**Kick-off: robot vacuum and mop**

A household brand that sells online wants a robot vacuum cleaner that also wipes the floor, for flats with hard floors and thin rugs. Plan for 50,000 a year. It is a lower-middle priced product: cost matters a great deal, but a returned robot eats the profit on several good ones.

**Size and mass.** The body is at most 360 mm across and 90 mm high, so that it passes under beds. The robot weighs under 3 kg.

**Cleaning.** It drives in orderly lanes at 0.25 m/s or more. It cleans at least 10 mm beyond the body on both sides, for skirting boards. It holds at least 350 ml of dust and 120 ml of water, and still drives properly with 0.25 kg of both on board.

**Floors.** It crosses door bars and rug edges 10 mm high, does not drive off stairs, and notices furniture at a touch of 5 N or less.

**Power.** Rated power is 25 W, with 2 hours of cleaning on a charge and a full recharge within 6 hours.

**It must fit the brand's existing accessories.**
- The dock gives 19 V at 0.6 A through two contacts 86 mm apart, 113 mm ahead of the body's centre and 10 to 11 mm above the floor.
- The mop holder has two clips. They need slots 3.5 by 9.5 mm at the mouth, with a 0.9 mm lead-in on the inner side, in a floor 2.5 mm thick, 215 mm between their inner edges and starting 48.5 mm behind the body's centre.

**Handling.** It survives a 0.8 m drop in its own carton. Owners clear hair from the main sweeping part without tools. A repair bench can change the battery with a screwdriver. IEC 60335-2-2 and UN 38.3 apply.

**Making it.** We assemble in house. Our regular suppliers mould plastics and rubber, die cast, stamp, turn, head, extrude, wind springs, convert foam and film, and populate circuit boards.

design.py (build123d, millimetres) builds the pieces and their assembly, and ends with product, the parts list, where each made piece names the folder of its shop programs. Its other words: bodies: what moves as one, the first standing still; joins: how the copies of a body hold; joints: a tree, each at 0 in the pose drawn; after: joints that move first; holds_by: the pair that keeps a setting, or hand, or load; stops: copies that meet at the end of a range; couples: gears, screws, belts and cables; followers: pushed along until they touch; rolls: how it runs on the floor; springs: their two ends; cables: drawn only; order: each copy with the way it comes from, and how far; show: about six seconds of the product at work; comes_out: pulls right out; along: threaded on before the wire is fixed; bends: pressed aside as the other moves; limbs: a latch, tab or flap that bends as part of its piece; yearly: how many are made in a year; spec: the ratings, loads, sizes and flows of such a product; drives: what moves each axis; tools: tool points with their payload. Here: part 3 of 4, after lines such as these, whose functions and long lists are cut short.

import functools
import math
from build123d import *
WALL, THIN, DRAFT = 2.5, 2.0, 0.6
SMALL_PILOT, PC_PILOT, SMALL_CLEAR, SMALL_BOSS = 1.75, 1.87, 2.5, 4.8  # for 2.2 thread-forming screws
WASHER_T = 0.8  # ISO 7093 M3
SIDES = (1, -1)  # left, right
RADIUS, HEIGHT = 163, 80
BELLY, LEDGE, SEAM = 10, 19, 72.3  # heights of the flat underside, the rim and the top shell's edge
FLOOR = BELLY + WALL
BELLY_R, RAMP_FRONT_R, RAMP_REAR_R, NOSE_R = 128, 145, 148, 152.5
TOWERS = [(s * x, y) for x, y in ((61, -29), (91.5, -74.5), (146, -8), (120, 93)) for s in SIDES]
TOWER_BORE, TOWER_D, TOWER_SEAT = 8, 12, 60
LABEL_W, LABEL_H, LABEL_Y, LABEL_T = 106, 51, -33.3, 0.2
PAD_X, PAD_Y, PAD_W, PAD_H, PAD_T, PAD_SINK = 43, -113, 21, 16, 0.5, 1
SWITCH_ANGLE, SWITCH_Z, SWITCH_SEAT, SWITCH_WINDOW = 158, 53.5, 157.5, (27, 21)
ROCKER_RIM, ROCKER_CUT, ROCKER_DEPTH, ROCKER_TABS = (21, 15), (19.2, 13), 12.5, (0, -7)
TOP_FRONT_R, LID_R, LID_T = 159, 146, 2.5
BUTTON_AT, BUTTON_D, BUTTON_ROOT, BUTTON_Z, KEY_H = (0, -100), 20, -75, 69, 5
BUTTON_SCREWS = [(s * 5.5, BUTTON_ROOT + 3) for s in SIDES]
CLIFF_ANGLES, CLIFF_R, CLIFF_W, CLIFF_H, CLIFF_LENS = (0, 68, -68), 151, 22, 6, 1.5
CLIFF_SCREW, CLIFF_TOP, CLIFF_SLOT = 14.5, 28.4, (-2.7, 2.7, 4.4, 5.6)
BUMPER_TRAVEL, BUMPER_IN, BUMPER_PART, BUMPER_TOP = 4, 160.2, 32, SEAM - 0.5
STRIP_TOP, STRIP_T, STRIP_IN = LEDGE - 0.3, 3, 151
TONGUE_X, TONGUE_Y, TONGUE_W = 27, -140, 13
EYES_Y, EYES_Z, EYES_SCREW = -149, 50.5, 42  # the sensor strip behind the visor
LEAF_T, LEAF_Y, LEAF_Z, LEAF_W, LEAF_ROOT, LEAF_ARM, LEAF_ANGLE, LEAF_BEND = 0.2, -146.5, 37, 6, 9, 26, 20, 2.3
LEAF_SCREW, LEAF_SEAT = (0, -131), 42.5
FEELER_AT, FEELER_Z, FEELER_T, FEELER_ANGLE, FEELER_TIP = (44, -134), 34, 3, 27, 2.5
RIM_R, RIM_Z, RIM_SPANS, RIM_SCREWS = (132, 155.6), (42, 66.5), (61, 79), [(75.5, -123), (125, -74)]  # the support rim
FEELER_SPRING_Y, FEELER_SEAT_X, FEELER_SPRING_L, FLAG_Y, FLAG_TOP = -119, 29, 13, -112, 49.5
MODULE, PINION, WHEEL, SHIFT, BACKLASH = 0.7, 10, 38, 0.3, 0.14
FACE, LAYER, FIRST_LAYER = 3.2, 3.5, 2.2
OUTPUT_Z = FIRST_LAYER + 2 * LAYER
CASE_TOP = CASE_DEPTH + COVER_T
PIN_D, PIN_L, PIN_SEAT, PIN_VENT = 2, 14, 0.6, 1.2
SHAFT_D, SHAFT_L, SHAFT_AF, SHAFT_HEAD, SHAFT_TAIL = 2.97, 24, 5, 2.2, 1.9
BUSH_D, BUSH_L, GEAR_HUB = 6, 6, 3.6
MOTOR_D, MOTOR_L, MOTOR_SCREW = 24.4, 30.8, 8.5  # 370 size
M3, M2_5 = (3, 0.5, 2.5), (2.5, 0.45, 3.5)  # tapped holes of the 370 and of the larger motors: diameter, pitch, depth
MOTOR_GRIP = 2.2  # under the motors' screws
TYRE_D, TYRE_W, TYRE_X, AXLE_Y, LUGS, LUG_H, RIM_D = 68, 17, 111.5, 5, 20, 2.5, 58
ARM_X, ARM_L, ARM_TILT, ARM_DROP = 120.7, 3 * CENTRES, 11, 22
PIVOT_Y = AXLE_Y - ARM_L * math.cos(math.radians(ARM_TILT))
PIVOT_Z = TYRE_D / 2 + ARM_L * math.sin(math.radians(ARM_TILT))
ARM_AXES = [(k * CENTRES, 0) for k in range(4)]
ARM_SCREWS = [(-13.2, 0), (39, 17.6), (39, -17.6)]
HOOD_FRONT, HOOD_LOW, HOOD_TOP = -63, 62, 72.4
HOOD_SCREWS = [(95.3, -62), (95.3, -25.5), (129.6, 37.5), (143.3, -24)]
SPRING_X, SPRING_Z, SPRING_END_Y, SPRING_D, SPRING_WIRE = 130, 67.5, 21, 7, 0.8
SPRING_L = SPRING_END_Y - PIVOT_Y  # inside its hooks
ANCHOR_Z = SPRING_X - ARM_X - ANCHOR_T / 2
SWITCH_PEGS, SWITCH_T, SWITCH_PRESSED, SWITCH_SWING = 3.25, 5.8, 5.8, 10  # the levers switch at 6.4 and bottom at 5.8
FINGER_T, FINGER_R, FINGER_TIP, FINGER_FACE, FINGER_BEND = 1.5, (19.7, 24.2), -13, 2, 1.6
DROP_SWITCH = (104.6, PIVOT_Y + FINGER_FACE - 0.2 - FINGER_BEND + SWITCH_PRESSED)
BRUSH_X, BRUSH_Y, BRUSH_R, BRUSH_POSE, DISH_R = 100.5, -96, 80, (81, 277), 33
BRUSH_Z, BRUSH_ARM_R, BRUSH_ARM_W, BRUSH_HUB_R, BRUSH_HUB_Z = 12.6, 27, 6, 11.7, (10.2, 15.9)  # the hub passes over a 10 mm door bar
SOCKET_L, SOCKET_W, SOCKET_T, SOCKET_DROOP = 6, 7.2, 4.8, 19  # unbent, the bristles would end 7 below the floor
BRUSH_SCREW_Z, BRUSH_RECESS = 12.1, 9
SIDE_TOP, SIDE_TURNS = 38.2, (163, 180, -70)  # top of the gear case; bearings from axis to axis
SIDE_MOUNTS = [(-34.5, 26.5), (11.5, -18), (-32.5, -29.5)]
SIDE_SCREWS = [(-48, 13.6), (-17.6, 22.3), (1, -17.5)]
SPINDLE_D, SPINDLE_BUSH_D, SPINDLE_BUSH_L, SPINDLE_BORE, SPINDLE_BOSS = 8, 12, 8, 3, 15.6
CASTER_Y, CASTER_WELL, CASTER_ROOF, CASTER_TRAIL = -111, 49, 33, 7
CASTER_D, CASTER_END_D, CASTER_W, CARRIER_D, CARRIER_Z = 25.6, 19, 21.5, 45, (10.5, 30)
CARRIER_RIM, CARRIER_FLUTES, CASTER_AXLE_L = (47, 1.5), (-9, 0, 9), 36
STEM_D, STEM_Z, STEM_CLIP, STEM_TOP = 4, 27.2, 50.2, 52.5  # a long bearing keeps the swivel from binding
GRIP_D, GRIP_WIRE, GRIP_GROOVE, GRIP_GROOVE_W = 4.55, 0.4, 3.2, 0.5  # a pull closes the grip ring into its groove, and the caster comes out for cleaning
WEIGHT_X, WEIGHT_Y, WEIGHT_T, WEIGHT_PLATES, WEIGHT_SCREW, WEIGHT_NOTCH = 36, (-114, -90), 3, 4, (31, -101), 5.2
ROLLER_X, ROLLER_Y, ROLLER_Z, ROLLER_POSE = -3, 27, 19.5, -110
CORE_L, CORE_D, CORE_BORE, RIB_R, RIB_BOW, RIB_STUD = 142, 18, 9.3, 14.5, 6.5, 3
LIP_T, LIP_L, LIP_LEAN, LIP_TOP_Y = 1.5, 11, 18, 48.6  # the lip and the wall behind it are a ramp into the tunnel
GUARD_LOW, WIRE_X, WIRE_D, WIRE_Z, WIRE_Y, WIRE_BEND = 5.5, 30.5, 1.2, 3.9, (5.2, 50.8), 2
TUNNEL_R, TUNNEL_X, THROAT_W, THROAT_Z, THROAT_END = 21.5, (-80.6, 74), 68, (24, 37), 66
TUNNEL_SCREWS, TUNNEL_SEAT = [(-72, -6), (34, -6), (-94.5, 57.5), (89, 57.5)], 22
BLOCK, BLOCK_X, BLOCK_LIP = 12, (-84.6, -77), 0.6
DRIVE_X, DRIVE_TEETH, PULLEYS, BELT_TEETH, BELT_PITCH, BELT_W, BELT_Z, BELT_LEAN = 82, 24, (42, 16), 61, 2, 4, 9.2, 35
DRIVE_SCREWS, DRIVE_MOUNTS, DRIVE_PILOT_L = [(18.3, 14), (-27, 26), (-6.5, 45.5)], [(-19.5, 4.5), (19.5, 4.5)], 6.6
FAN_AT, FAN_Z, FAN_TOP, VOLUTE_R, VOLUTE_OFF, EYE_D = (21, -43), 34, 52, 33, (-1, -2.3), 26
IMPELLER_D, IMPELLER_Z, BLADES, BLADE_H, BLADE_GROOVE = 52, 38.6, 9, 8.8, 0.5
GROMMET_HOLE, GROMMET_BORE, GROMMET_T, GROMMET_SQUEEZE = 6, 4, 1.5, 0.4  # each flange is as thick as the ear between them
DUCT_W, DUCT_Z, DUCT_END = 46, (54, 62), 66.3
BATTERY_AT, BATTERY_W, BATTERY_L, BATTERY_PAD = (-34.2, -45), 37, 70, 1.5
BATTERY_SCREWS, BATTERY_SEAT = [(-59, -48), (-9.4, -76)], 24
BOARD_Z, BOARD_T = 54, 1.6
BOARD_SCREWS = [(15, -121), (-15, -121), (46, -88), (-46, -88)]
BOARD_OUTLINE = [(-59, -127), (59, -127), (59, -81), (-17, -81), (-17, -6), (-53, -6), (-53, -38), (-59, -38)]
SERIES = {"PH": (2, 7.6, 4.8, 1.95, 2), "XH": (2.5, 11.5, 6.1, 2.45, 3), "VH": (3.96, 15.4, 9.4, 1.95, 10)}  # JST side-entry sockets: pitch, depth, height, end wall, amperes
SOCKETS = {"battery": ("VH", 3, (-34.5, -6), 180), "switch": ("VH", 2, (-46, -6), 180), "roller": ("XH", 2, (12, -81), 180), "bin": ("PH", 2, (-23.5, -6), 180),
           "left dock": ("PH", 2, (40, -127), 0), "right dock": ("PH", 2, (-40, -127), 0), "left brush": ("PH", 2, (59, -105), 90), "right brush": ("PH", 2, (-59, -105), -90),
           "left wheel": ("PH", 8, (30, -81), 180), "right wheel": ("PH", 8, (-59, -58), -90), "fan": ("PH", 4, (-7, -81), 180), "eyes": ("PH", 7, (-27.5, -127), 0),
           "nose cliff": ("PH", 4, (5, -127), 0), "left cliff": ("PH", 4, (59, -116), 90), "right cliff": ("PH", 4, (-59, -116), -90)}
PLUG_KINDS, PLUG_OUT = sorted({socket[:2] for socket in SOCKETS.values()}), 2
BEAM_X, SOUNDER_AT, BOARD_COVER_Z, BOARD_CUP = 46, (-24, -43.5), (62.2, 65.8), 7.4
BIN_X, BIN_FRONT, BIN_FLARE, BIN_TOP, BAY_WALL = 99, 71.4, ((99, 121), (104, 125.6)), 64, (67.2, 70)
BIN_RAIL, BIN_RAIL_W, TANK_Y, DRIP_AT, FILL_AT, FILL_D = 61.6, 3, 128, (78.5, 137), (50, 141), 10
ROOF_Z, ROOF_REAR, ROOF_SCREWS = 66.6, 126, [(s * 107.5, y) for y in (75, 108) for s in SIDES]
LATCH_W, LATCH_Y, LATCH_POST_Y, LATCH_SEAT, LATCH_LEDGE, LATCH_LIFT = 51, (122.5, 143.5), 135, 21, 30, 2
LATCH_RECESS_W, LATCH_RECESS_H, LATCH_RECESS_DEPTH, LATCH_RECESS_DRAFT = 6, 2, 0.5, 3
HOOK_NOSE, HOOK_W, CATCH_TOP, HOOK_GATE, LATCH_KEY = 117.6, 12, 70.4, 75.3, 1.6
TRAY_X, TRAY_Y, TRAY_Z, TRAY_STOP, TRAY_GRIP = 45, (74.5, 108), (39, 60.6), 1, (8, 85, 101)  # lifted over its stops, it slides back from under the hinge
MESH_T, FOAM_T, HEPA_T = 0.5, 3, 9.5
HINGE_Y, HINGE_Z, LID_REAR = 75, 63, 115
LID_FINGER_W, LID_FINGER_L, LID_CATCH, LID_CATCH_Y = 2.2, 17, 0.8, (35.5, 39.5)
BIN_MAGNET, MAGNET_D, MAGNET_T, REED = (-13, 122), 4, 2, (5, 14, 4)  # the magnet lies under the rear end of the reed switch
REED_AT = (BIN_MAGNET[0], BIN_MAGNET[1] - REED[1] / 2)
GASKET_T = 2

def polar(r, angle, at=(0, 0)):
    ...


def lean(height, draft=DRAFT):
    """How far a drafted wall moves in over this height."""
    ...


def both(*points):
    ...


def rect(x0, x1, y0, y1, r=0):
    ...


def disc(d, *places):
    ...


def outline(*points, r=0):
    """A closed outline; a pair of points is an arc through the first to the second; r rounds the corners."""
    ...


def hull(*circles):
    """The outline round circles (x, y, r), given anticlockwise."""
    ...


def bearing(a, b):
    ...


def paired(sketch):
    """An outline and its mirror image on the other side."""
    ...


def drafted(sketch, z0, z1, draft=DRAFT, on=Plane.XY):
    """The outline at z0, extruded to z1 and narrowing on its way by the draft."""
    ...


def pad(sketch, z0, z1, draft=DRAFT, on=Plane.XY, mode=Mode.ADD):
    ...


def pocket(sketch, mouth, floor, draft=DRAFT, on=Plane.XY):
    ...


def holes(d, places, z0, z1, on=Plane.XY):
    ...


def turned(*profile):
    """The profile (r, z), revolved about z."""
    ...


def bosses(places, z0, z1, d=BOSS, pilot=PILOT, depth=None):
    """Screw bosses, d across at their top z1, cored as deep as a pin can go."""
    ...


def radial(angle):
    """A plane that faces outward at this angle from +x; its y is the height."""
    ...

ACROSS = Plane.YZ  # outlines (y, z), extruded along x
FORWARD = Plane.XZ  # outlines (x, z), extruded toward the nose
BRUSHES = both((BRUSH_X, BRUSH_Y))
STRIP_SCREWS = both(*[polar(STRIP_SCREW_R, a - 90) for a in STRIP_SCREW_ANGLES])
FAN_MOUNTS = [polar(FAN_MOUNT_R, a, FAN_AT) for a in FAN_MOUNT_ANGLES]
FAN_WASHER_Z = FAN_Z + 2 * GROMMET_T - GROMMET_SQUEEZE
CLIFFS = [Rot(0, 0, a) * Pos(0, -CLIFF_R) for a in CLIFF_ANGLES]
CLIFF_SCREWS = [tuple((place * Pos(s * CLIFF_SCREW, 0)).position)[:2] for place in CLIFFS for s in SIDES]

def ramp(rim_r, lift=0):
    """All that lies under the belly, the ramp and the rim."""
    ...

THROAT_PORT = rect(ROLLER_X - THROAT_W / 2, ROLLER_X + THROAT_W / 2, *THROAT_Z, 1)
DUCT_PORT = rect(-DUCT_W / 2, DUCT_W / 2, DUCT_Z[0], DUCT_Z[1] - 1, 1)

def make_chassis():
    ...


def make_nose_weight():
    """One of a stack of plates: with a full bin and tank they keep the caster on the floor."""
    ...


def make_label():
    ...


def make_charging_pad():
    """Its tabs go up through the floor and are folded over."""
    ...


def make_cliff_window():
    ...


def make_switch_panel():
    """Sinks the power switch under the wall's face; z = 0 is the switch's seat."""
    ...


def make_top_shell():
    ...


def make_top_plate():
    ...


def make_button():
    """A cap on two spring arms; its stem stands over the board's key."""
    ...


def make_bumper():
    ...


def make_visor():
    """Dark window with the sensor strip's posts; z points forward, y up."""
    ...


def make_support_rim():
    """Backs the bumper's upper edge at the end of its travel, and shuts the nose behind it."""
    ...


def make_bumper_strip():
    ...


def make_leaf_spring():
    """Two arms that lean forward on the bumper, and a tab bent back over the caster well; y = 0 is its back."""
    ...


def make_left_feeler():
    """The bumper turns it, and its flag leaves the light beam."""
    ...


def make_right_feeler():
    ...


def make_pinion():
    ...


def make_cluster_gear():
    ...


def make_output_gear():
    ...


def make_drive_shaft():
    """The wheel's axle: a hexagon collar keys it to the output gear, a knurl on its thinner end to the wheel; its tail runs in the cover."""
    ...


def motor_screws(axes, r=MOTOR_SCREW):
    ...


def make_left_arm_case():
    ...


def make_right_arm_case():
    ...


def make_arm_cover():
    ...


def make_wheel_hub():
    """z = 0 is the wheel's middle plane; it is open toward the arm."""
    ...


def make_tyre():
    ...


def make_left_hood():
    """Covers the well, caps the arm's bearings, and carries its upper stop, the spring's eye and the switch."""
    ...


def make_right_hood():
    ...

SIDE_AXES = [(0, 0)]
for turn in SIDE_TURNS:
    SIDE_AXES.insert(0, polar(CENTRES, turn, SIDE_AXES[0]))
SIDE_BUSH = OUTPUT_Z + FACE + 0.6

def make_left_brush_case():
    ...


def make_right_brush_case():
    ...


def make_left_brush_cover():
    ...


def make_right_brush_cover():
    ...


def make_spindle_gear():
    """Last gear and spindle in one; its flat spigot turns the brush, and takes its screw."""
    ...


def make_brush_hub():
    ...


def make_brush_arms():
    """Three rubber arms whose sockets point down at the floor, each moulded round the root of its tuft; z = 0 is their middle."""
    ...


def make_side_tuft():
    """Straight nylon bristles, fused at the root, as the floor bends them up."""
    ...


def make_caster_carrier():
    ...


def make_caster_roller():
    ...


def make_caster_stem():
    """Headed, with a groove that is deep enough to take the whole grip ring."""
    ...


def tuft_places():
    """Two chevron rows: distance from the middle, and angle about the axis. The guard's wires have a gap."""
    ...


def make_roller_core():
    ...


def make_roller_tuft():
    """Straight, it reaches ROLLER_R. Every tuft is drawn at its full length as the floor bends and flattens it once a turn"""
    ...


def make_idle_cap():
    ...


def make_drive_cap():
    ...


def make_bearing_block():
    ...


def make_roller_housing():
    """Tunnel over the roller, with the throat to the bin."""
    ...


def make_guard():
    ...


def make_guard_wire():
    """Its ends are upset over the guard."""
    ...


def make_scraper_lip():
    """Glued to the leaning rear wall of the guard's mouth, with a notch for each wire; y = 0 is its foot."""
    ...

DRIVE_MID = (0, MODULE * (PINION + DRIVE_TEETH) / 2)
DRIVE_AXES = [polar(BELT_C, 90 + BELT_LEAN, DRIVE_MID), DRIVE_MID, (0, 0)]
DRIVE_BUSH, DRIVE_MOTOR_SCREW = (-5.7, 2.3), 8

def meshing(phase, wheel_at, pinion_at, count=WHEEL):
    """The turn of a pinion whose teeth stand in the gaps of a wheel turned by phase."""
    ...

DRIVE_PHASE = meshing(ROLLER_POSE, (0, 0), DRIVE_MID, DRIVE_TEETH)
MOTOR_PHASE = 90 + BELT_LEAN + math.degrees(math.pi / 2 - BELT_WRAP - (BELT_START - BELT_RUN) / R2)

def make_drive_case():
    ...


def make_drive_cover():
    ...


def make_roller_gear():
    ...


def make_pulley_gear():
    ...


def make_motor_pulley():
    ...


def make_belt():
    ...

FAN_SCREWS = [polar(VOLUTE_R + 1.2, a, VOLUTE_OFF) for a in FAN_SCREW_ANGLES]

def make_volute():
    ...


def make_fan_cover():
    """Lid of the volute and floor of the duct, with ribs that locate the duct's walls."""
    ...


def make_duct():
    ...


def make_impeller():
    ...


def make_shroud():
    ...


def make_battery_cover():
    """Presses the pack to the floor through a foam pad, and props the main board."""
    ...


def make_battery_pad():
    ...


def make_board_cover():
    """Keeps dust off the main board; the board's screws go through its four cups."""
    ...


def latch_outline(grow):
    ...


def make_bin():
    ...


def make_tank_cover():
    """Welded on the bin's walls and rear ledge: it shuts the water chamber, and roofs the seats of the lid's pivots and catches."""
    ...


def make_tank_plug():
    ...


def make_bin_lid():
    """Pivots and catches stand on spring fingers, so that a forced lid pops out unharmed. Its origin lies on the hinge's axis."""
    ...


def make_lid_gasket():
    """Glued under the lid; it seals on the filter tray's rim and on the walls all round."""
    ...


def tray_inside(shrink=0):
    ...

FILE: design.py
def make_filter_tray():
    low, top = TRAY_Z
    with BuildPart() as tray:
        pad(rect(-TRAY_X, TRAY_X, *TRAY_Y, 3), top, low)
        pad(paired(rect(TRAY_X - 2, TRAY_X + TRAY_GRIP[0], *TRAY_GRIP[1:], 1.5)), top, top - 1.6, 0)  # finger tabs
        pocket(tray_inside(), top, low + 1.6)
        pocket(Sketch() + [rect(x - 9, x + 9, y - 6.4, y + 6.4, 1.5) for x in (-30.6, -10.2, 10.2, 30.6) for y in (83.8, 98.7)], low + 1.6, low, 0)
        pocket(rect(-DUCT_W / 2, DUCT_W / 2, TRAY_Y[0] - 1, TRAY_Y[0] + 3), top, DUCT_Z[0])
    return tray.part


def make_tray_gasket():
    """Glued round the tray's outlet, so that no air slips past the filters."""
    with BuildPart() as gasket:
        pad(rect(-DUCT_W / 2 - 4, DUCT_W / 2 + 4, DUCT_Z[0] - 4, TRAY_Z[1] - 0.6) - rect(-DUCT_W / 2, DUCT_W / 2, DUCT_Z[0], BIN_TOP), 0, GASKET_T, 0)
    return gasket.part


def filter_sheet(thickness, shrink=0.25):
    with BuildPart() as sheet:
        pad(tray_inside(shrink), 0, thickness, 0)
    return sheet.part


def make_filter_mesh():
    return filter_sheet(MESH_T)


def make_filter_foam():
    return filter_sheet(FOAM_T, -0.3)


def make_hepa_filter():
    """The foam band round it, which seals on the tray, is drawn as part of its frame"""
    with BuildPart() as cassette:
        add(filter_sheet(HEPA_T, 0.2))
        for k in range(-13, 14):  # pleats
            pad(outline((3 * k - 1.2, HEPA_T), (3 * k, 1), (3 * k + 1.2, HEPA_T)), -TRAY_Y[0] - 3.5, 3.5 - TRAY_Y[1], 0, FORWARD, Mode.SUBTRACT)
    return cassette.part


def make_inlet_flap():
    with BuildPart() as flap:  # glued above the port
        pad(rect(-THROAT_W / 2 - 2, THROAT_W / 2 + 2, THROAT_Z[0] - 2, THROAT_Z[1] + 8, 1), 0, 0.5, 0)
    return flap.part


def gasket_round(port):
    with BuildPart() as gasket:
        pad(offset(port, 3, mode=Mode.PRIVATE) - port, 0, GASKET_T, 0)
    return gasket.part


def make_throat_gasket():
    return gasket_round(THROAT_PORT)


def make_duct_gasket():
    return gasket_round(DUCT_PORT)


def latch_recess(reach=1):
    """In the front of the pad's rim: it keeps the gate's scar off the wall that the pad slides on."""
    rim, front = LATCH_LEDGE - LATCH_LIFT, LATCH_Y[0]
    return drafted(rect(-LATCH_RECESS_W / 2, LATCH_RECESS_W / 2, front - reach, front + LATCH_RECESS_DEPTH), rim, rim - LATCH_RECESS_H, LATCH_RECESS_DRAFT)


def make_latch_pad():
    post = (0, LATCH_POST_Y)
    with BuildPart() as button:
        pad(latch_outline(0.15), LATCH_LEDGE - LATCH_LIFT, BELLY - 1)
        add(drafted(latch_outline(-1.5), LATCH_LEDGE - LATCH_LIFT, BELLY) - ramp(RAMP_REAR_R, THIN), mode=Mode.SUBTRACT)
        pad(rect(-6, 6, LATCH_POST_Y - 0.7, LATCH_POST_Y + 0.7) + rect(-0.7, 0.7, LATCH_POST_Y - 6, LATCH_POST_Y + 5), BELLY, LATCH_SEAT)
        bosses([post], BELLY, LATCH_LEDGE + THIN + LATCH_KEY, 5.6, SMALL_PILOT, 15)
        pocket(paired(rect(2, 4, LATCH_POST_Y - 4, LATCH_POST_Y + 4)), LATCH_LEDGE + THIN + LATCH_KEY, LATCH_LEDGE + THIN, 0)  # flats that clock the hook
        add(latch_recess(), mode=Mode.SUBTRACT)
        add(ramp(RAMP_REAR_R), mode=Mode.SUBTRACT)
    return button.part


def make_latch_hook():
    """Rises with the pad, out from behind the catch on the bay's roof."""
    post, under, top, catch = (0, LATCH_POST_Y), CATCH_TOP + 0.4, CATCH_TOP + 2.3, ROOF_REAR - 2.05
    with BuildPart() as hook:
        pad(outline((HOOK_NOSE, top), (HOOK_NOSE, under), (catch - 1.2, ROOF_Z + THIN + 0.4), (catch, ROOF_Z + THIN + 0.4), (catch, under), (LATCH_POST_Y + 5, under), (LATCH_POST_Y + 5, top)), -HOOK_W / 2, HOOK_W / 2, 0, ACROSS)
        pad(disc(8.4, post), under, LATCH_LEDGE + THIN)
        pocket(disc(5.4, post), top, LATCH_LEDGE + 2 * THIN + LATCH_KEY)
        pocket(disc(5.75, post) & rect(-2.05, 2.05, 0, 200), LATCH_LEDGE + THIN, LATCH_LEDGE + THIN + LATCH_KEY, 0)
        holes(SMALL_CLEAR, [post], LATCH_LEDGE, under)
    return hook.part


def make_bay_roof():
    """Holds the bin down on its rails and carries the latch's catch."""
    edge, top = BIN_X + BIN_RAIL_W + 0.4, ROOF_Z + THIN
    plan = (rect(-edge - THIN, edge + THIN, BAY_WALL[0], ROOF_REAR) & disc(2 * RADIUS - 7)) + [hull((0, y, 4), (x, y, 3)) for x, y in ROOF_SCREWS]
    with BuildPart() as roof:
        pad(plan, ROOF_Z, top, 0)
        pad(paired(rect(edge, edge + THIN, BAY_WALL[1], 112)), ROOF_Z, BIN_RAIL + 0.2)
        pad(rect(-15, 15, ROOF_REAR - 2, ROOF_REAR), top, CATCH_TOP, 0)
        pad(paired(Sketch() + [rect(x - 0.6, x + 0.6, 72, 120) for x in (20, 45, 70)]) + [rect(-95, 95, y - 0.6, y + 0.6) for y in (80, 98)], top, top + 1.5, 0)
        pad(Pos(*REED_AT) * paired(rect(REED[0] / 2 + 0.1, REED[0] / 2 + 1.3, -4, 4)), top, top + 2, 0)  # seat of the reed switch
        holes(SMALL_CLEAR, ROOF_SCREWS, ROOF_Z, top)
    return roof.part


# ---- Boards
CLIFF_BOARD, EYES_BOARD, ENCODER_D, MOTOR_TAB = (35, 8), (92, 13), 24, 8.5
# Places of the leads that are soldered in
CLIFF_LEAD_X = 7.2
CLIFF_LEADS = [(CLIFF_LEAD_X + x, y) for x in (1.4, -1.4) for y in (1.4, -1.4)]
EYES_LEAD_X = -13
EYES_LEADS = [(EYES_LEAD_X + 1.4 * k, 1.4 - 2.8 * (k % 2)) for k in range(-3, 4)]
VH_ROW, VH_HOLE = 13.4, 1.7  # the pins of the two 10 A sockets lie this far behind the mouth
VH_PINS = [(x + SERIES[series][0] * (k - (poles - 1) / 2), y - VH_ROW) for series, poles, (x, y), _ in SOCKETS.values() if series == "VH" for k in range(poles)]
ENCODER_LEADS = [polar(10, a) for a in (-50, -30, -10, 10, 30, 50)]


def bare_board(shape, screws, d=SMALL_CLEAR):
    with BuildPart() as board:
        pad(shape, 0, BOARD_T, 0)
        holes(d, screws, 0, BOARD_T)
    return board.part


def make_main_board():
    return bare_board(outline(*BOARD_OUTLINE, r=2) - disc(VH_HOLE, *VH_PINS), BOARD_SCREWS)


def make_cliff_board():
    return bare_board(rect(-CLIFF_BOARD[0] / 2, CLIFF_BOARD[0] / 2, -CLIFF_BOARD[1] / 2, CLIFF_BOARD[1] / 2, 2), both((CLIFF_SCREW, 0)))


def make_sensor_strip():
    return bare_board(rect(-EYES_BOARD[0] / 2, EYES_BOARD[0] / 2, -EYES_BOARD[1] / 2, EYES_BOARD[1] / 2, 2), both((EYES_SCREW, 0)))


def make_encoder_board():
    return bare_board(disc(ENCODER_D) - disc(3), [(0, s * MOTOR_TAB) for s in SIDES], 2.2)


# ---- Bought parts, to their catalogue sizes
def make_screw(d, length, head=None):
    """Pan head with a cross recess; thread-forming unless the head's sizes are given."""
    r, high = head or (0.95 * d, 0.83 * d)
    tip, point = (0.38 * d, 0.3) if head else (0.1 * d, 0.8 * d)
    with BuildPart() as screw:
        add(turned((0, -length), (tip, -length), (d / 2, point - length), (d / 2, 0), (r, 0), (r, 0.5 * high), (0.65 * r, high), (0, high)))
        pocket(rect(-0.5 * r, 0.5 * r, -0.12 * r, 0.12 * r) + rect(-0.12 * r, 0.12 * r, -0.5 * r, 0.5 * r), high, 0.45 * high, 0)
    return screw.part


def make_ring(outside, bore, length):
    """Washers, bushes, ring magnets, and coil springs at their fitted length."""
    with BuildPart() as ring:
        pad(disc(outside) - disc(bore), 0, length, 0)
    return ring.part


def make_pin(d, length):
    """Pins, wicks and disc magnets; grooves and knurls are drawn plain"""
    with BuildPart() as pin:
        Cylinder(d / 2, length, align=(Align.CENTER, Align.CENTER, Align.MIN))
        chamfer(pin.edges().filter_by(GeomType.CIRCLE), d / 10)
    return pin.part


def make_wheel_spring():
    """A plain tube out to the inside of its two hooks, which stand crossed"""
    return make_ring(SPRING_D, SPRING_D - 2 * SPRING_WIRE, SPRING_L)


def make_feeler_spring():
    return make_ring(4, 3.4, FEELER_SPRING_L)


def make_latch_spring():
    return make_ring(8.5, 7.3, LATCH_LEDGE - LATCH_SEAT)


def make_grip_ring():
    with BuildPart() as ring:
        with BuildSketch(Plane.XZ):
            with Locations(((GRIP_D - GRIP_WIRE) / 2, GRIP_WIRE / 2)):
                Circle(GRIP_WIRE / 2)
        revolve(revolution_arc=280)
    return ring.part


def make_motor(d, length, boss, shaft, screw, thread):
    """The can's front is z = 0; its screws lie along x, its terminals along y."""
    with BuildPart() as motor:
        pad(disc(d), 0, 4 - length, 0)
        fillet(motor.edges().group_by(Axis.Z)[-1], 0.8)
        pad(disc(d - 0.8), 4 - length, -length, 0)
        pad(disc(boss), -length - 1, 1.7, 0)
        pad(Sketch() + [rect(-1, 1, s * MOTOR_TAB - 0.2, s * MOTOR_TAB + 0.2) for s in SIDES], -length, -length - 3.5, 0)
        holes(shaft + 0.04, [(0, 0)], 2, -length - 1)
        holes(thread[0], both((screw, 0)), 0, -thread[2])
    return motor.part


def make_motor_shaft(d, front, back):
    """Its knurled end is drawn plain"""
    with BuildPart() as shaft:
        pad(disc(d), -back, front, 0)
        chamfer(shaft.edges().group_by(Axis.Z)[-1], 0.2)
    return shaft.part


def make_battery():
    with BuildPart() as pack:  # four 18650 cells and their protection board in a sleeve
        pad(rect(-BATTERY_W / 2, BATTERY_W / 2, 0, BATTERY_W, 9), -BATTERY_L / 2, BATTERY_L / 2, 0, FORWARD)
    return pack.part


def make_grommet():
    """z = 0 is the panel's upper face."""
    t = GROMMET_T
    with BuildPart() as grommet:
        with Locations((0, 0, t / 2), (0, 0, -1.5 * t)):
            Cylinder(4.5, t)
        fillet(grommet.edges(), 0.4 * t)
        pad(disc(GROMMET_HOLE), -t, 0, 0)
        holes(GROMMET_BORE, [(0, 0)], t, -2 * t)
        fillet(grommet.edges().filter_by(GeomType.CIRCLE).filter_by(lambda edge: abs(edge.radius - GROMMET_BORE / 2) < 0.01), 0.2 * t)
    return grommet.part


def make_microswitch():
    """13 x 6; the origin lies between its holes."""
    with BuildPart() as case:
        pad(rect(-6.4, 6.4, -1.5, 5) - disc(2, *both((SWITCH_PEGS, 0))), 0, SWITCH_T, 0)
        pad(Sketch() + [rect(x - 0.25, x + 0.25, -5, -1.5) for x in (-5.08, 0, 5.08)], 2.3, 3.5, 0)
        pad(rect(-2.3, -0.7, 5, 5.25), 2.1, 3.7, 0)
    return case.part


def make_switch_lever():
    """As it lies when pressed right home."""
    with BuildPart() as lever:
        pad(outline((-6, 5), (-5.2, 5), (-5.2, 5.2), (5.4, SWITCH_PRESSED - 0.3), (5.4, SWITCH_PRESSED), (-6, 5.5)), 1.3, 4.5, 0)
    return lever.part


def make_reed_switch():
    """In its moulded case; both leads leave at the front."""
    w, l, h = REED
    with BuildPart() as case:
        pad(rect(-w / 2, w / 2, -l / 2, l / 2, 0.5), 0, h, 0)
        pad(paired(rect(1, 1.5, -l / 2 - 3, -l / 2)), h - 1.35, h - 0.85, 0)
    return case.part


def make_rocker_housing():
    (w, h), (body_w, body_h) = [size / 2 for size in ROCKER_RIM], [size / 2 - 0.1 for size in ROCKER_CUT]
    with BuildPart() as housing:
        pad(rect(-w, w, -h, h, 1), 0, 2, 0)
        pad(rect(-body_w, body_w, -body_h, body_h), 0, -ROCKER_DEPTH, 0)
        pad(paired(rect(body_w - 0.3, body_w + 0.6, -2.8, 2.8)), -1.55, -3, 0)
        pad(Sketch() + [rect(x - 0.4, x + 0.4, -2.4, 2.4) for x in ROCKER_TABS], -ROCKER_DEPTH, -ROCKER_DEPTH - 7.5, 0)
        pocket(rect(-8.4, 8.4, -5.6, 5.6), 2, -1, 0)
    return housing.part


def make_rocker():
    with BuildPart() as rocker:
        pad(outline((-8.2, -1), (8.2, -1), (8.2, 2.2), (0, 2.3), (-8.2, 4.9)), -5.5, 5.5, 0, FORWARD)
    return rocker.part


def make_socket(series, poles):
    """A JST socket with its keyed plug in it; the origin lies under its mouth, which faces -y."""
    pitch, depth, height, end, _ = SERIES[series]
    half = pitch * (poles - 1) / 2 + end
    with BuildPart() as socket:
        pad(rect(-half, half, 0, depth), 0, height, 0)
        pad(rect(0.1 - half, half - 0.1, -PLUG_OUT, 0), 0.6, height - 0.6, 0)
        pocket(rect(-0.6, 0.6, 0, 4), height, height - 0.6, 0)
    return socket.part


def make_strain_relief():
    """A bead of hot-melt round the leads where they leave a board that moves."""
    with BuildPart() as bead:
        pad(rect(-4.8, 4.8, -2, 2, 1.8) - rect(-3.5, 3.5, -0.5, 0.5, 0.45), 0, 3.5, 0)
    return bead.part


def make_light_gate():
    with BuildPart() as gate:
        pad(rect(-3.1, 3.1, -6.8, 6.8), 0, -10.4, 0)
        pocket(rect(-4, 4, -2.5, 2.5), -10.4, -3, 0)
    return gate.part


def make_key():
    with BuildPart() as key:  # tactile switch, 6 x 6
        pad(rect(-3, 3, -3, 3), 0, 3.5, 0)
        holes(3.6, [(0, 0)], 3.5, 2.2)
    return key.part


def make_key_plunger():
    with BuildPart() as plunger:
        pad(disc(3.5), 2.5, KEY_H, 0)
    return plunger.part


# ---- Where things stand
OVER = Rot(180, 0, 0)
TILT = (0, *polar(1, -ARM_TILT))
ARM = {s: Plane((s * ARM_X, PIVOT_Y, PIVOT_Z), TILT, (s, 0, 0)).location for s in SIDES}
SIDE = {s: Plane((s * BRUSH_X, BRUSH_Y, SIDE_TOP), (s, 0, 0), (0, 0, -1)).location for s in SIDES}
BRUSH = {s: Pos(s * BRUSH_X, BRUSH_Y) * Rot(0, 0, a) for s, a in zip(SIDES, BRUSH_POSE)}
DRIVE = Pos(DRIVE_X, ROLLER_Y, ROLLER_Z) * ACROSS.location
ROLLER = Pos(ROLLER_X, ROLLER_Y, ROLLER_Z) * Rot(ROLLER_POSE, 0, 0)
FAN, CASTER = Pos(*FAN_AT), Pos(0, CASTER_Y)
CASTER_AXLE = Pos(0, CASTER_Y + CASTER_TRAIL, CASTER_D / 2) * ACROSS.location
PANEL = radial(SWITCH_ANGLE).location * Pos(0, SWITCH_Z, SWITCH_SEAT)


def handed(points, s):
    return [(x, s * y) for x, y in points]


def on(points, z, frame=Pos(), turn=Rot()):
    return [frame * Pos(x, y, z) * turn for x, y in points]


def train(frame, axes, phase):
    """Places of motor, pinion and the two cluster gears, in mesh with an output gear turned by phase."""
    second = meshing(phase, axes[3], axes[2])
    first = meshing(second, axes[2], axes[1])
    return {"motor": frame * Pos(*axes[0]) * Rot(0, 0, bearing(axes[0], axes[1]) + 90),
            "pinion": frame * Pos(*axes[0], FIRST_LAYER - 0.2) * Rot(0, 0, meshing(first, axes[1], axes[0])),
            "gears": [frame * Pos(*axes[1], FIRST_LAYER) * Rot(0, 0, first), frame * Pos(*axes[2], FIRST_LAYER + LAYER) * Rot(0, 0, second)],
            "pins": on(axes[1:3], PIN_SEAT, frame), "screws": on(motor_screws(axes), MOTOR_GRIP, frame)}


TRAINS = [train(ARM[s], ARM_AXES, 0) for s in SIDES] + [train(SIDE[s], handed(SIDE_AXES, s), 90 - s * 90 - a) for s, a in zip(SIDES, BRUSH_POSE)]

ROLLER_MOTOR = DRIVE * Pos(*DRIVE_AXES[0]) * Rot(0, 0, bearing(*DRIVE_AXES[:2]) + 90)
SWITCHES = [Pos(*DROP_SWITCH, HOOD_LOW + SWITCH_T) * OVER, Pos(-DROP_SWITCH[0], DROP_SWITCH[1], HOOD_LOW) * Rot(0, 0, 180)]
LEVER_HINGE, REED_SWITCH = Pos(-5.6, 5.2, SWITCH_T / 2), Pos(*REED_AT, ROOF_Z + THIN)
ENCODERS = [t["motor"] * Pos(0, 0, -MOTOR_L - 1) * Rot(0, 0, 90 - s * 90) * OVER for s, t in zip(SIDES, TRAINS)]
CLIFF_BOARDS = [place * Pos(0, 0, CLIFF_TOP + BOARD_T) * Rot(0, 0, 180 * (a > 0)) * OVER for place, a in zip(CLIFFS, CLIFF_ANGLES)]
EYES = FORWARD.location * Pos(0, EYES_Z, -EYES_Y - BOARD_T)
RELIEFS = [place * Pos(10, 0, BOARD_T) * Rot(0, 0, 90) for place in ENCODERS] + [EYES * Pos(EYES_LEAD_X, 0) * OVER]
MOUTHS = {name: Pos(*at, BOARD_Z + BOARD_T) * Rot(0, 0, turn) for name, (_, _, at, turn) in SOCKETS.items()}
WASHERS = on(both((TONGUE_X, TONGUE_Y)), BUMPER_PART + WALL / 2 + 0.2) + on(both(FEELER_AT), FEELER_Z + FEELER_T + 0.2)


def wall_face(y, z, tilt):
    """A sheet's place on a drafted wall that passes through y at height z; its z points forward."""
    return Pos(0, y, z) * Rot(tilt, 0, 0) * Pos(0, 0, -z) * FORWARD.location


BAY_FACES = [wall_face(BAY_WALL[0], BELLY + 1, -DRAFT), wall_face(BAY_WALL[1] + GASKET_T, BELLY - 1, DRAFT)]

if __name__ == "__main__":
    screw, small, long_screw, motor_screw = make_screw(2.9, 9.5), make_screw(2.2, 8), make_screw(2.9, 19), make_screw(3, 4, (2.8, 2.4))
    washer, bush, pin, magnet = make_ring(9, 3.2, WASHER_T), make_ring(BUSH_D, 3.02, BUSH_L), make_pin(PIN_D, PIN_L), make_ring(13, 2.05, 2)
    motor, wheel_rotor, brush_rotor = make_motor(MOTOR_D, MOTOR_L, 6.2, 2, MOTOR_SCREW, M3), make_motor_shaft(2, 5.6, MOTOR_L + 6.8), make_motor_shaft(2, 5.6, MOTOR_L)
    pinion, cluster, output, shaft = make_pinion(), make_cluster_gear(), make_output_gear(), make_drive_shaft()
    arm_cover, hub, tyre, encoder, wheel_spring = make_arm_cover(), make_wheel_hub(), make_tyre(), make_encoder_board(), make_wheel_spring()
    brush_hub, brush_arms, side_tuft, tuft, wire = make_brush_hub(), make_brush_arms(), make_side_tuft(), make_roller_tuft(), make_guard_wire()
    charging_pad, window, cliff_board, feeler_spring, gate = make_charging_pad(), make_cliff_window(), make_cliff_board(), make_feeler_spring(), make_light_gate()
    switch, lever, grommet, wick = make_microswitch(), make_switch_lever(), make_grommet(), make_pin(4, 6)
    throat_gasket, duct_gasket, weight, relief = make_throat_gasket(), make_duct_gasket(), make_nose_weight(), make_strain_relief()
    spindle, spindle_bush, shorter_small = make_spindle_gear(), make_ring(SPINDLE_BUSH_D, SPINDLE_D + 0.02, SPINDLE_BUSH_L), make_screw(2.2, 6.5)
    socket, longer_small, small_motor_screw = {kind: make_socket(*kind) for kind in PLUG_KINDS}, make_screw(2.2, 9.5), make_screw(2.5, 5, (2.5, 2.1))
    sockets = lambda *kind: [MOUTHS[name] * socket[kind] for name in SOCKETS if SOCKETS[name][:2] == kind]
    assembly = Compound(children=[
        Pos() * make_chassis(),  # Chassis-1
        Pos(0, LABEL_Y, BELLY) * make_label(),  # Label-1
        *[place * charging_pad for place in on(both((PAD_X, PAD_Y)), BELLY + PAD_SINK - PAD_T)],  # Charging pad
        *[place * Pos(0, 0, LEDGE) * window for place in CLIFFS],  # Cliff window
        *[place * cliff_board for place in CLIFF_BOARDS],  # Cliff board
        *[place * small for place in on(CLIFF_SCREWS, CLIFF_TOP + BOARD_T)],  # Cliff screw
        PANEL * make_switch_panel(),  # Switch panel-1
        PANEL * make_rocker_housing(),  # Power switch-1
        PANEL * make_rocker(),  # Power rocker-1
        Pos() * make_top_shell(),  # Top shell-1
        Pos(0, 0, HEIGHT - LID_T) * make_top_plate(),  # Top plate-1
        Pos() * make_button(),  # Button-1
        *[place * shorter_small for place in on(BUTTON_SCREWS, BUTTON_Z, turn=OVER)],  # Button screw
        *[place * screw for place in on(TOWERS, TOWER_SEAT, turn=OVER)],  # Body screw
        Pos() * make_bumper(),  # Bumper-1
        Pos() * make_bumper_strip(),  # Bumper strip-1
        *[place * small for place in on(STRIP_SCREWS, STRIP_TOP - 1.2, turn=OVER)],  # Strip screw
        FORWARD.location * make_visor(),  # Visor-1
        EYES * make_sensor_strip(),  # Sensor strip-1
        *[place * shorter_small for place in on(both((EYES_SCREW, EYES_Z)), -EYES_Y - BOARD_T, FORWARD.location, OVER)],  # Sensor screw
        Pos(0, LEAF_Y, LEAF_Z) * make_leaf_spring(),  # Leaf spring-1
        Pos(*LEAF_SCREW, LEAF_SEAT + LEAF_T) * shorter_small,  # Leaf screw-1
        Pos(*FEELER_AT, FEELER_Z) * make_left_feeler(),  # Left feeler-1
        Pos(-FEELER_AT[0], FEELER_AT[1], FEELER_Z) * make_right_feeler(),  # Right feeler-1
        *[Pos(s * FEELER_SEAT_X, FEELER_SPRING_Y, FEELER_Z + FEELER_T / 2) * Rot(0, 90 * s, 0) * feeler_spring for s in SIDES],  # Feeler spring
        *[place * washer for place in WASHERS],  # Washer
        *[place * washer for place in on(FAN_MOUNTS, FAN_WASHER_Z)],  # Washer
        *[place * Pos(0, 0, WASHER_T) * screw for place in WASHERS],  # Washer screw
        ARM[1] * make_left_arm_case(),  # Left arm case-1
        ARM[-1] * make_right_arm_case(),  # Right arm case-1
        *[ARM[s] * arm_cover for s in SIDES],  # Arm cover
        *[place * small for s in SIDES for place in on(ARM_SCREWS, CASE_TOP, ARM[s])],  # Arm screw
        *[t["motor"] * motor for t in TRAINS[:2]],  # Wheel motor
        *[t["motor"] * wheel_rotor for t in TRAINS[:2]],  # Wheel rotor
        *[place * encoder for place in ENCODERS],  # Encoder board
        *[t["motor"] * Pos(0, 0, -MOTOR_L - 6.6) * magnet for t in TRAINS[:2]],  # Encoder magnet
        *[place * relief for place in RELIEFS],  # Strain relief
        *[t["motor"] * motor for t in TRAINS[2:]],  # Brush motor
        *[t["motor"] * brush_rotor for t in TRAINS[2:]],  # Brush rotor
        *[place * motor_screw for t in TRAINS for place in t["screws"]],  # Motor screw
        *[place * small_motor_screw for place in on(motor_screws(DRIVE_AXES, DRIVE_MOTOR_SCREW), MOTOR_GRIP, DRIVE) + on(both((DRIVE_MOTOR_SCREW, 0)), FAN_Z + THIN, FAN)],  # Small motor screw
        *[t["pinion"] * pinion for t in TRAINS],  # Pinion
        *[place * cluster for t in TRAINS for place in t["gears"]],  # Cluster gear
        *[place * pin for t in TRAINS for place in t["pins"]],  # Gear pin
        DRIVE * Pos(*DRIVE_MID, PIN_SEAT) * pin,  # Gear pin-9
        *[ARM[s] * Pos(ARM_L, 0, OUTPUT_Z) * output for s in SIDES],  # Output gear
        *[BRUSH[s] * spindle for s in SIDES],  # Spindle gear
        *[ARM[s] * Pos(ARM_L, 0, OUTPUT_Z + FACE - SHAFT_HEAD) * shaft for s in SIDES],  # Drive shaft
        *[ARM[s] * Pos(ARM_L, 0, FIRST_LAYER + FACE - BUSH_L) * bush for s in SIDES],  # Bush
        Pos(BLOCK_X[1] - BLOCK_LIP - BUSH_L, ROLLER_Y, ROLLER_Z) * ACROSS.location * bush,  # Bush-3
        *[SIDE[s] * Pos(0, 0, SIDE_BUSH) * spindle_bush for s in SIDES],  # Spindle bush
        *[ARM[s] * Pos(ARM_L, 0, TYRE_X - ARM_X) * hub for s in SIDES],  # Wheel hub
        *[ARM[s] * Pos(ARM_L, 0, TYRE_X - ARM_X) * Rot(0, 0, s * (ARM_TILT - 90)) * tyre for s in SIDES],  # Tyre
        Pos() * make_left_hood(),  # Left hood-1
        Pos() * make_right_hood(),  # Right hood-1
        *[place * longer_small for place in on(both(*HOOD_SCREWS), PIVOT_Z + WALL)],  # Hood screw
        *[Pos(s * SPRING_X, PIVOT_Y, SPRING_Z) * Rot(-90, 0, 0) * wheel_spring for s in SIDES],  # Wheel spring
        *[place * switch for place in SWITCHES],  # Microswitch
        *[place * LEVER_HINGE * Rot(0, 0, SWITCH_SWING) * LEVER_HINGE.inverse() * lever for place in SWITCHES],  # Switch lever
        SIDE[1] * make_left_brush_case(),  # Left brush case-1
        SIDE[-1] * make_right_brush_case(),  # Right brush case-1
        SIDE[1] * make_left_brush_cover(),  # Left brush cover-1
        SIDE[-1] * make_right_brush_cover(),  # Right brush cover-1
        *[place * small for s in SIDES for place in on(handed(SIDE_SCREWS, s), CASE_TOP, SIDE[s])],  # Brush cover screw
        *[place * screw for s in SIDES for place in on(handed(SIDE_MOUNTS, s), 0, SIDE[s], OVER)],  # Brush case screw
        *[BRUSH[s] * brush_hub for s in SIDES],  # Brush hub
        *[BRUSH[s] * Pos(0, 0, BRUSH_Z) * brush_arms for s in SIDES],  # Brush arms
        *[BRUSH[s] * Pos(0, 0, BRUSH_Z) * Rot(0, 0, 120 * k) * side_tuft for s in SIDES for k in range(3)],  # Side tuft
        *[place * small for place in on(BRUSHES, BRUSH_SCREW_Z, turn=OVER)],  # Brush screw
        CASTER * make_caster_carrier(),  # Caster carrier-1
        CASTER * Pos(0, 0, STEM_Z) * make_caster_stem(),  # Caster stem-1
        CASTER * Pos(0, 0, STEM_CLIP + 0.02) * make_grip_ring(),  # Caster clip-1
        CASTER_AXLE * make_caster_roller(),  # Caster roller-1
        CASTER_AXLE * Pos(0, 0, -CASTER_AXLE_L / 2) * make_pin(3, CASTER_AXLE_L),  # Caster axle-1
        *[Pos(0, 0, CASTER_ROOF + WALL + k * WEIGHT_T) * weight for k in range(WEIGHT_PLATES)],  # Nose weight
        *[place * long_screw for place in on(both(WEIGHT_SCREW), CASTER_ROOF + WALL + WEIGHT_PLATES * WEIGHT_T)],  # Weight screw
        ROLLER * make_roller_core(),  # Roller core-1
        *[ROLLER * Rot(angle, 0, 0) * Pos(x, 0, 0) * tuft for x, angle in tuft_places()],  # Roller tuft
        ROLLER * Pos(-CORE_L / 2, 0, 0) * Rot(0, -90, 0) * make_idle_cap(),  # Idle cap-1
        ROLLER * Pos(CORE_L / 2, 0, 0) * Rot(0, 90, 0) * make_drive_cap(),  # Drive cap-1
        ROLLER * Pos(-CORE_L / 2 + 5.3, 0, 0) * Rot(0, -90, 0) * make_pin(3, 14),  # Roller pin-1
        Pos(BLOCK_X[1], ROLLER_Y, ROLLER_Z) * ACROSS.location * make_bearing_block(),  # Bearing block-1
        Pos() * make_roller_housing(),  # Roller housing-1
        *[place * screw for place in on(TUNNEL_SCREWS, TUNNEL_SEAT + THIN)],  # Housing screw
        Pos() * make_guard(),  # Guard-1
        *[Pos(ROLLER_X + s * WIRE_X, 0, 0) * wire for s in SIDES],  # Guard wire
        Pos(ROLLER_X, LIP_TOP_Y - lean(FLOOR - 0.2, LIP_LEAN), 0.2) * Rot(-LIP_LEAN, 0, 0) * FORWARD.location * make_scraper_lip(),  # Scraper lip-1
        DRIVE * make_drive_case(),  # Drive case-1
        DRIVE * make_drive_cover(),  # Drive cover-1
        *[place * small for place in on(DRIVE_SCREWS, CASE_TOP, DRIVE) + on(DRIVE_MOUNTS, THIN, DRIVE)],  # Drive screw
        DRIVE * Pos(0, 0, DRIVE_BUSH[0]) * make_ring(14, 10.02, 8),  # Gear bush-1
        DRIVE * Rot(0, 0, ROLLER_POSE) * make_roller_gear(),  # Roller gear-1
        DRIVE * Pos(*DRIVE_MID) * Rot(0, 0, DRIVE_PHASE) * make_pulley_gear(),  # Pulley gear-1
        DRIVE * Pos(*DRIVE_AXES[0]) * Rot(0, 0, MOTOR_PHASE) * make_motor_pulley(),  # Motor pulley-1
        DRIVE * Pos(*DRIVE_MID, BELT_Z) * Rot(0, 0, 90 + BELT_LEAN) * make_belt(),  # Belt-1
        ROLLER_MOTOR * make_motor(27.7, 37.8, 10, 2.3, DRIVE_MOTOR_SCREW, M2_5),  # Roller motor-1
        ROLLER_MOTOR * make_motor_shaft(2.3, 12, 37.8),  # Roller rotor-1
        FAN * make_volute(),  # Volute-1
        FAN * make_fan_cover(),  # Fan cover-1
        FAN * make_duct(),  # Duct-1
        FAN * Pos(0, 0, IMPELLER_Z) * make_impeller(),  # Impeller-1
        FAN * Pos(0, 0, IMPELLER_Z + 1.6 + BLADE_H) * make_shroud(),  # Shroud-1
        FAN * Pos(0, 0, FAN_Z) * make_motor(36, 17, 8, 3, DRIVE_MOTOR_SCREW, M2_5),  # Fan motor-1
        FAN * Pos(0, 0, FAN_Z) * make_motor_shaft(3, 11, 17),  # Fan rotor-1
        *[place * small for place in on(FAN_SCREWS, DUCT_Z[0], FAN)],  # Fan cover screw
        *[place * grommet for place in on(FAN_MOUNTS, FAN_Z + GROMMET_T)],  # Grommet
        *[place * longer_small for place in on(FAN_MOUNTS, FAN_WASHER_Z + WASHER_T)],  # Fan screw
        Pos(*BATTERY_AT, FLOOR) * make_battery(),  # Battery-1
        Pos(*BATTERY_AT, FLOOR + BATTERY_W - BATTERY_PAD / 3) * make_battery_pad(),  # Battery pad-1
        Pos(*BATTERY_AT) * make_battery_cover(),  # Battery cover-1
        *[place * screw for place in on(BATTERY_SCREWS, BATTERY_SEAT + THIN)],  # Battery screw
        Pos(0, 0, BOARD_Z) * make_main_board(),  # Main board-1
        Pos() * make_board_cover(),  # Board cover-1
        *[place * longer_small for place in on(BOARD_SCREWS, BOARD_Z + BOARD_T + 1.6)],  # Board screw
        Pos() * make_support_rim(),  # Support rim-1
        *[place * small for place in on(both(*RIM_SCREWS), RIM_Z[1] + WALL)],  # Rim screw
        *[place * gate for place in on(both((BEAM_X, FLAG_Y)), BOARD_Z)],  # Light gate
        Pos(*BUTTON_AT, BOARD_Z + BOARD_T) * make_key(),  # Start key-1
        Pos(*BUTTON_AT, BOARD_Z + BOARD_T) * make_key_plunger(),  # Key plunger-1
        *sockets("PH", 2),  # PH2 plug
        *sockets("PH", 4),  # PH4 plug
        *sockets("PH", 7),  # PH7 plug
        *sockets("PH", 8),  # PH8 plug
        *sockets("VH", 2),  # VH2 plug
        *sockets("VH", 3),  # VH3 plug
        *sockets("XH", 2),  # XH2 plug
        Pos() * make_bay_roof(),  # Bay roof-1
        *[place * small for place in on(ROOF_SCREWS, ROOF_Z + THIN)],  # Roof screw
        REED_SWITCH * make_reed_switch(),  # Reed switch-1
        *[place * throat_gasket for place in BAY_FACES],  # Throat gasket
        *[place * duct_gasket for place in BAY_FACES],  # Duct gasket
        Pos() * make_bin(),  # Bin-1
        Pos() * make_tank_cover(),  # Tank cover-1
        Pos(*FILL_AT, BIN_TOP + THIN) * make_tank_plug(),  # Tank plug-1
        Pos(*BIN_MAGNET, BIN_TOP + THIN - MAGNET_T) * make_pin(MAGNET_D, MAGNET_T),  # Bin magnet-1
        *[place * wick for place in on(both(DRIP_AT), LEDGE)],  # Wick
        Pos(0, HINGE_Y, HINGE_Z) * make_bin_lid(),  # Bin lid-1
        Pos(0, HINGE_Y, HINGE_Z - 1 - GASKET_T) * make_lid_gasket(),  # Lid gasket-1
        Pos() * make_filter_tray(),  # Filter tray-1
        wall_face(TRAY_Y[0], TRAY_Z[1], DRAFT) * make_tray_gasket(),  # Tray gasket-1
        Pos(0, 0, TRAY_Z[0] + 1.6) * make_filter_mesh(),  # Filter mesh-1
        Pos(0, 0, TRAY_Z[0] + 1.6 + MESH_T) * make_filter_foam(),  # Filter foam-1
        Pos(0, 0, TRAY_Z[0] + 1.6 + MESH_T + FOAM_T) * make_hepa_filter(),  # HEPA filter-1
        Pos(ROLLER_X, 0, 0) * wall_face(BIN_FRONT + 2.1, BIN_TOP, DRAFT) * make_inlet_flap(),  # Inlet flap-1
        Pos() * make_latch_pad(),  # Latch pad-1
        Pos() * make_latch_hook(),  # Latch hook-1
        Pos(0, LATCH_POST_Y, LATCH_SEAT) * make_latch_spring(),  # Latch spring-1
        Pos(0, LATCH_POST_Y, LATCH_LEDGE + 2 * THIN + LATCH_KEY) * small,  # Latch screw-1
    ])


# ---- The product
def made(material, finish, *names, **more):
    return {name: {"folder": name.lower().replace(" ", "_"), "material": material, "finish": finish, **more} for name in names}


def bought(what, *names, **more):
    return {name: {"bought": what, **more} for name in names}


def motor_unit(what, name, grams, screw, thread):
    d, pitch, depth = thread
    threads = [{"male": False, "d": d, "pitch": pitch, "from": [s * screw, 0, 0], "to": [s * screw, 0, -depth]} for s in SIDES]
    return {**bought(what, f"{name} motor", material="steel", finish="zinc steel", grams=grams, threads=threads), **bought(what, f"{name} rotor", material="steel", finish="steel", grams=1)}


def copies(name, first, last=None):
    return [f"{name}-{k}" for k in range(first, (last or first) + 1)]


def put(names, way=None, travel=40, **more):
    return {"put": [names] if isinstance(names, str) else names, **({"from": list(way), "travel": travel} if way else {}), **more}


def group(name, *steps):
    return {"group": name, "steps": list(steps)}


def hinge(name, parent, place, axis, **more):
    return {"name": name, "type": "hinge", "on": parent, "moves": name, "at": list(place.position), "axis": list(axis), **more}


X, Y, UP, DOWN, AHEAD = (1, 0, 0), (0, 1, 0), (0, 0, 1), (0, 0, -1), (0, -1, 0)
HANDS = list(zip((1, 2), SIDES, ("left", "right")))
BLACK, WHITE, SMOKE = "#262626 plastic", "white plastic", "#45454c plastic"
TUFTS = copies("Roller tuft", 1, len(tuft_places()))
PLUGS = [name for series, poles in PLUG_KINDS for name in copies(f"{series}{poles} plug", 1, sum(s[:2] == (series, poles) for s in SOCKETS.values()))]
GEAR_RATIO = WHEEL / PINION
bodies, joints, couples, joins, drives, stops, springs, modules = {"chassis": []}, [], [], [], [], [], [], []


def gear_train(k, name, parent, case, motor, last, axis, way):
    """Bodies, joints, meshes and fits of train k behind the joint of that name; gives its steps of assembly."""
    place, (first, second), rotor = TRAINS[k - 1], copies("Cluster gear", 2 * k - 1, 2 * k), motor.replace("motor", "rotor")
    bodies.update({f"{name} second gear": [second], f"{name} first gear": [first], f"{name} rotor": [rotor, f"Pinion-{k}"]})
    chain = [(name, last, None), (f"{name} second gear", second, place["gears"][1]), (f"{name} first gear", first, place["gears"][0]), (f"{name} rotor", f"Pinion-{k}", place["pinion"])]
    for (driver, wheel, _), (follower, gear, at) in zip(chain, chain[1:]):
        joints.append(hinge(follower, parent, at, axis))
        couples.append({"follows": follower, "drive": driver, "ratio": -GEAR_RATIO, "between": [gear, wheel]})
    pins = copies("Gear pin", 2 * k - 1, 2 * k)
    joins.extend([[rotor, f"Pinion-{k}", "press"], *[[pin, case, "press"] for pin in pins]])
    return [put(case), put(pins, way), put([motor, rotor], [-v for v in way], 60), put(copies("Motor screw", 2 * k - 1, 2 * k), way), put(f"Pinion-{k}", way), put(first, way), put(second, way)]


for k, s, side in HANDS:
    arm, wheel, brush, out, back = f"{side} arm", f"{side} wheel", f"{side} brush", (s, 0, 0), (-s, 0, 0)
    case, hood, side_case, side_cover, feeler = (f"{side.title()} {piece}-1" for piece in ("arm case", "hood", "brush case", "brush cover", "feeler"))
    # Wheel arm
    bodies[arm] = [case, f"Arm cover-{k}", *copies("Arm screw", 3 * k - 2, 3 * k), f"Wheel motor-{k}", f"Encoder board-{k}", f"Strain relief-{k}", f"Bush-{k}", *copies("Motor screw", 2 * k - 1, 2 * k), *copies("Gear pin", 2 * k - 1, 2 * k)]
    bodies[wheel] = [f"Wheel hub-{k}", f"Tyre-{k}", f"Drive shaft-{k}", f"Output gear-{k}"]
    joints += [hinge(arm, "chassis", ARM[s], (-1, 0, 0), range=[0, ARM_DROP], lifted=True), hinge(wheel, arm, ARM[s] * Pos(ARM_L, 0), X)]
    stops += [{"joint": arm, "at": 0, "between": [case, hood]}, {"joint": arm, "at": ARM_DROP, "between": [case, "Chassis-1"]}]
    springs.append({"copy": f"Wheel spring-{k}", "from": [arm, [s * SPRING_X, PIVOT_Y, SPRING_Z]], "to": ["chassis", [s * SPRING_X, SPRING_END_Y, SPRING_Z]]})
    steps = gear_train(k, wheel, arm, case, f"Wheel motor-{k}", f"Output gear-{k}", X, out)
    bodies[f"{wheel} rotor"].append(f"Encoder magnet-{k}")
    joins += [[f"Bush-{k}", case, "press"], [f"Drive shaft-{k}", f"Output gear-{k}", "press"], [f"Wheel hub-{k}", f"Drive shaft-{k}", "press"], [f"Tyre-{k}", f"Wheel hub-{k}", "overmould"],
              [f"Encoder magnet-{k}", f"Wheel rotor-{k}", "glue"], [f"Encoder board-{k}", f"Wheel motor-{k}", "solder"], [f"Strain relief-{k}", f"Encoder board-{k}", "glue"], [f"Microswitch-{k}", hood, "press"]]
    drives.append({"joint": wheel, "by": [f"Wheel motor-{k}", f"Wheel rotor-{k}"], "rated": 0.12, "peak": 0.36, "speed": 480})
    modules += [group(wheel, put(f"Wheel hub-{k}"), put(f"Tyre-{k}", back)),  # the hub stands in the tyre's mould
                group(arm, steps[0], put(f"Bush-{k}", out), *steps[1:], put(f"Output gear-{k}", out), put(f"Drive shaft-{k}", out), put(f"Arm cover-{k}", out), put(copies("Arm screw", 3 * k - 2, 3 * k), out),
                      put(f"Encoder board-{k}", back), put(f"Encoder magnet-{k}", back), put(f"Strain relief-{k}", in_place="poured"), put(f"@{wheel}", back, 50)),
                put(f"@{arm}", UP, 90), put(hood, UP, 60), put(copies("Hood screw", 4 * k - 3, 4 * k), UP), put([f"Microswitch-{k}", f"Switch lever-{k}"], UP), put(f"Wheel spring-{k}", UP)]
    # Side brush
    tufts = copies("Side tuft", 3 * k - 2, 3 * k)
    bodies[brush] = [f"Brush hub-{k}", f"Brush arms-{k}", *tufts, f"Spindle gear-{k}", f"Brush screw-{k}"]
    joints.append(hinge(brush, "chassis", SIDE[s], UP))
    steps = gear_train(k + 2, brush, "chassis", side_case, f"Brush motor-{k}", f"Spindle gear-{k}", UP, DOWN)
    joins += [[f"Spindle bush-{k}", side_cover, "press"], [f"Brush arms-{k}", f"Brush hub-{k}", "press"], *[[f"Brush arms-{k}", tuft, "overmould"] for tuft in tufts]]
    drives.append({"joint": brush, "by": [f"Brush motor-{k}", f"Brush rotor-{k}"], "rated": 0.05, "peak": 0.3, "speed": 900})
    modules += [group(f"{brush} cover", put(side_cover), put(f"Spindle bush-{k}", UP)),
                group(f"{brush} drive", *steps, put(f"Spindle gear-{k}", DOWN), put(f"@{brush} cover", DOWN), put(copies("Brush cover screw", 3 * k - 2, 3 * k), DOWN)),
                put(f"@{brush} drive", UP, 80), put(copies("Brush case screw", 3 * k - 2, 3 * k), UP),
                group(f"{brush} arms", put(f"Brush arms-{k}"), *[put(tuft, (*polar(1, BRUSH_POSE[k - 1] + 120 * n), -lean(1, SOCKET_DROOP))) for n, tuft in enumerate(tufts)]),  # the tufts lie in the arms' mould
                group(brush, put(f"Brush hub-{k}"), put(f"@{brush} arms", UP))]
    # Bumper feeler
    bodies[f"{side} feeler"] = [feeler]
    joints.append(hinge(f"{side} feeler", "chassis", Pos(s * FEELER_AT[0], FEELER_AT[1], FEELER_Z), (0, 0, s), range=[0, 9]))
    springs.append({"copy": f"Feeler spring-{k}", "from": ["chassis", [s * FEELER_SEAT_X, FEELER_SPRING_Y, FEELER_Z + FEELER_T / 2]], "to": [f"{side} feeler", [s * (FEELER_SEAT_X + FEELER_SPRING_L), FEELER_SPRING_Y, FEELER_Z + FEELER_T / 2]]})

followers = [{"joint": f"{side} feeler", "between": [f"{side.title()} feeler-1", "Bumper-1"], "toward": -1} for _, _, side in HANDS]

# A wheel that drops brings its arm's finger onto the switch; the finger bends once the lever is home
fingers = []
for k, s, side in HANDS:
    name, case, turn = f"{side} drop lever", f"{side.title()} arm case-1", ARM_TILT + ARM_DROP
    bodies[name] = [f"Switch lever-{k}"]
    joints.append(hinge(name, "chassis", SWITCHES[k - 1] * LEVER_HINGE, Plane(SWITCHES[k - 1]).z_dir, range=[-SWITCH_SWING, 0]))
    x, y = polar(sum(FINGER_R) / 2, 90 + turn, polar(FINGER_FACE - FINGER_T / 2, turn))
    fingers.append({"name": f"{side} finger", "of": case, "box": [[x - 2.2, s * y - 2.6, FINGER_TIP - 1], [x + 2.2, s * y + 2.6, ANCHOR_Z - 0.1]], "at": list((ARM[s] * Pos(x, s * y, ANCHOR_Z - 0.1)).position),
                    "axis": [0, *polar(s, 90 + ARM_DROP)], "range": [0, 10]})
    followers += [{"joint": name, "between": [f"Switch lever-{k}", f"{side} finger"], "toward": 1}, {"joint": f"{side} finger", "between": [f"{side} finger", f"Switch lever-{k}"], "toward": -1}]

# The tank cover's edge pushes the lid's two catches aside
catches, finger, root = [], BIN_X - 2 - LID_FINGER_W, LID_REAR - LID_FINGER_L
for _, s, side in HANDS:
    x0, x1 = sorted((s * (finger - 0.8), s * BIN_X))
    catches.append({"name": f"{side} catch", "of": "Bin lid-1", "box": [[x0, root - HINGE_Y, -2], [x1, LID_REAR - HINGE_Y + 1, 2]], "at": [s * (finger + LID_FINGER_W / 2), root, HINGE_Z], "axis": [0, 0, s], "range": [0, 4.5]})
    followers.append({"joint": f"{side} catch", "between": [f"{side} catch", "Tank cover-1"], "toward": -1})
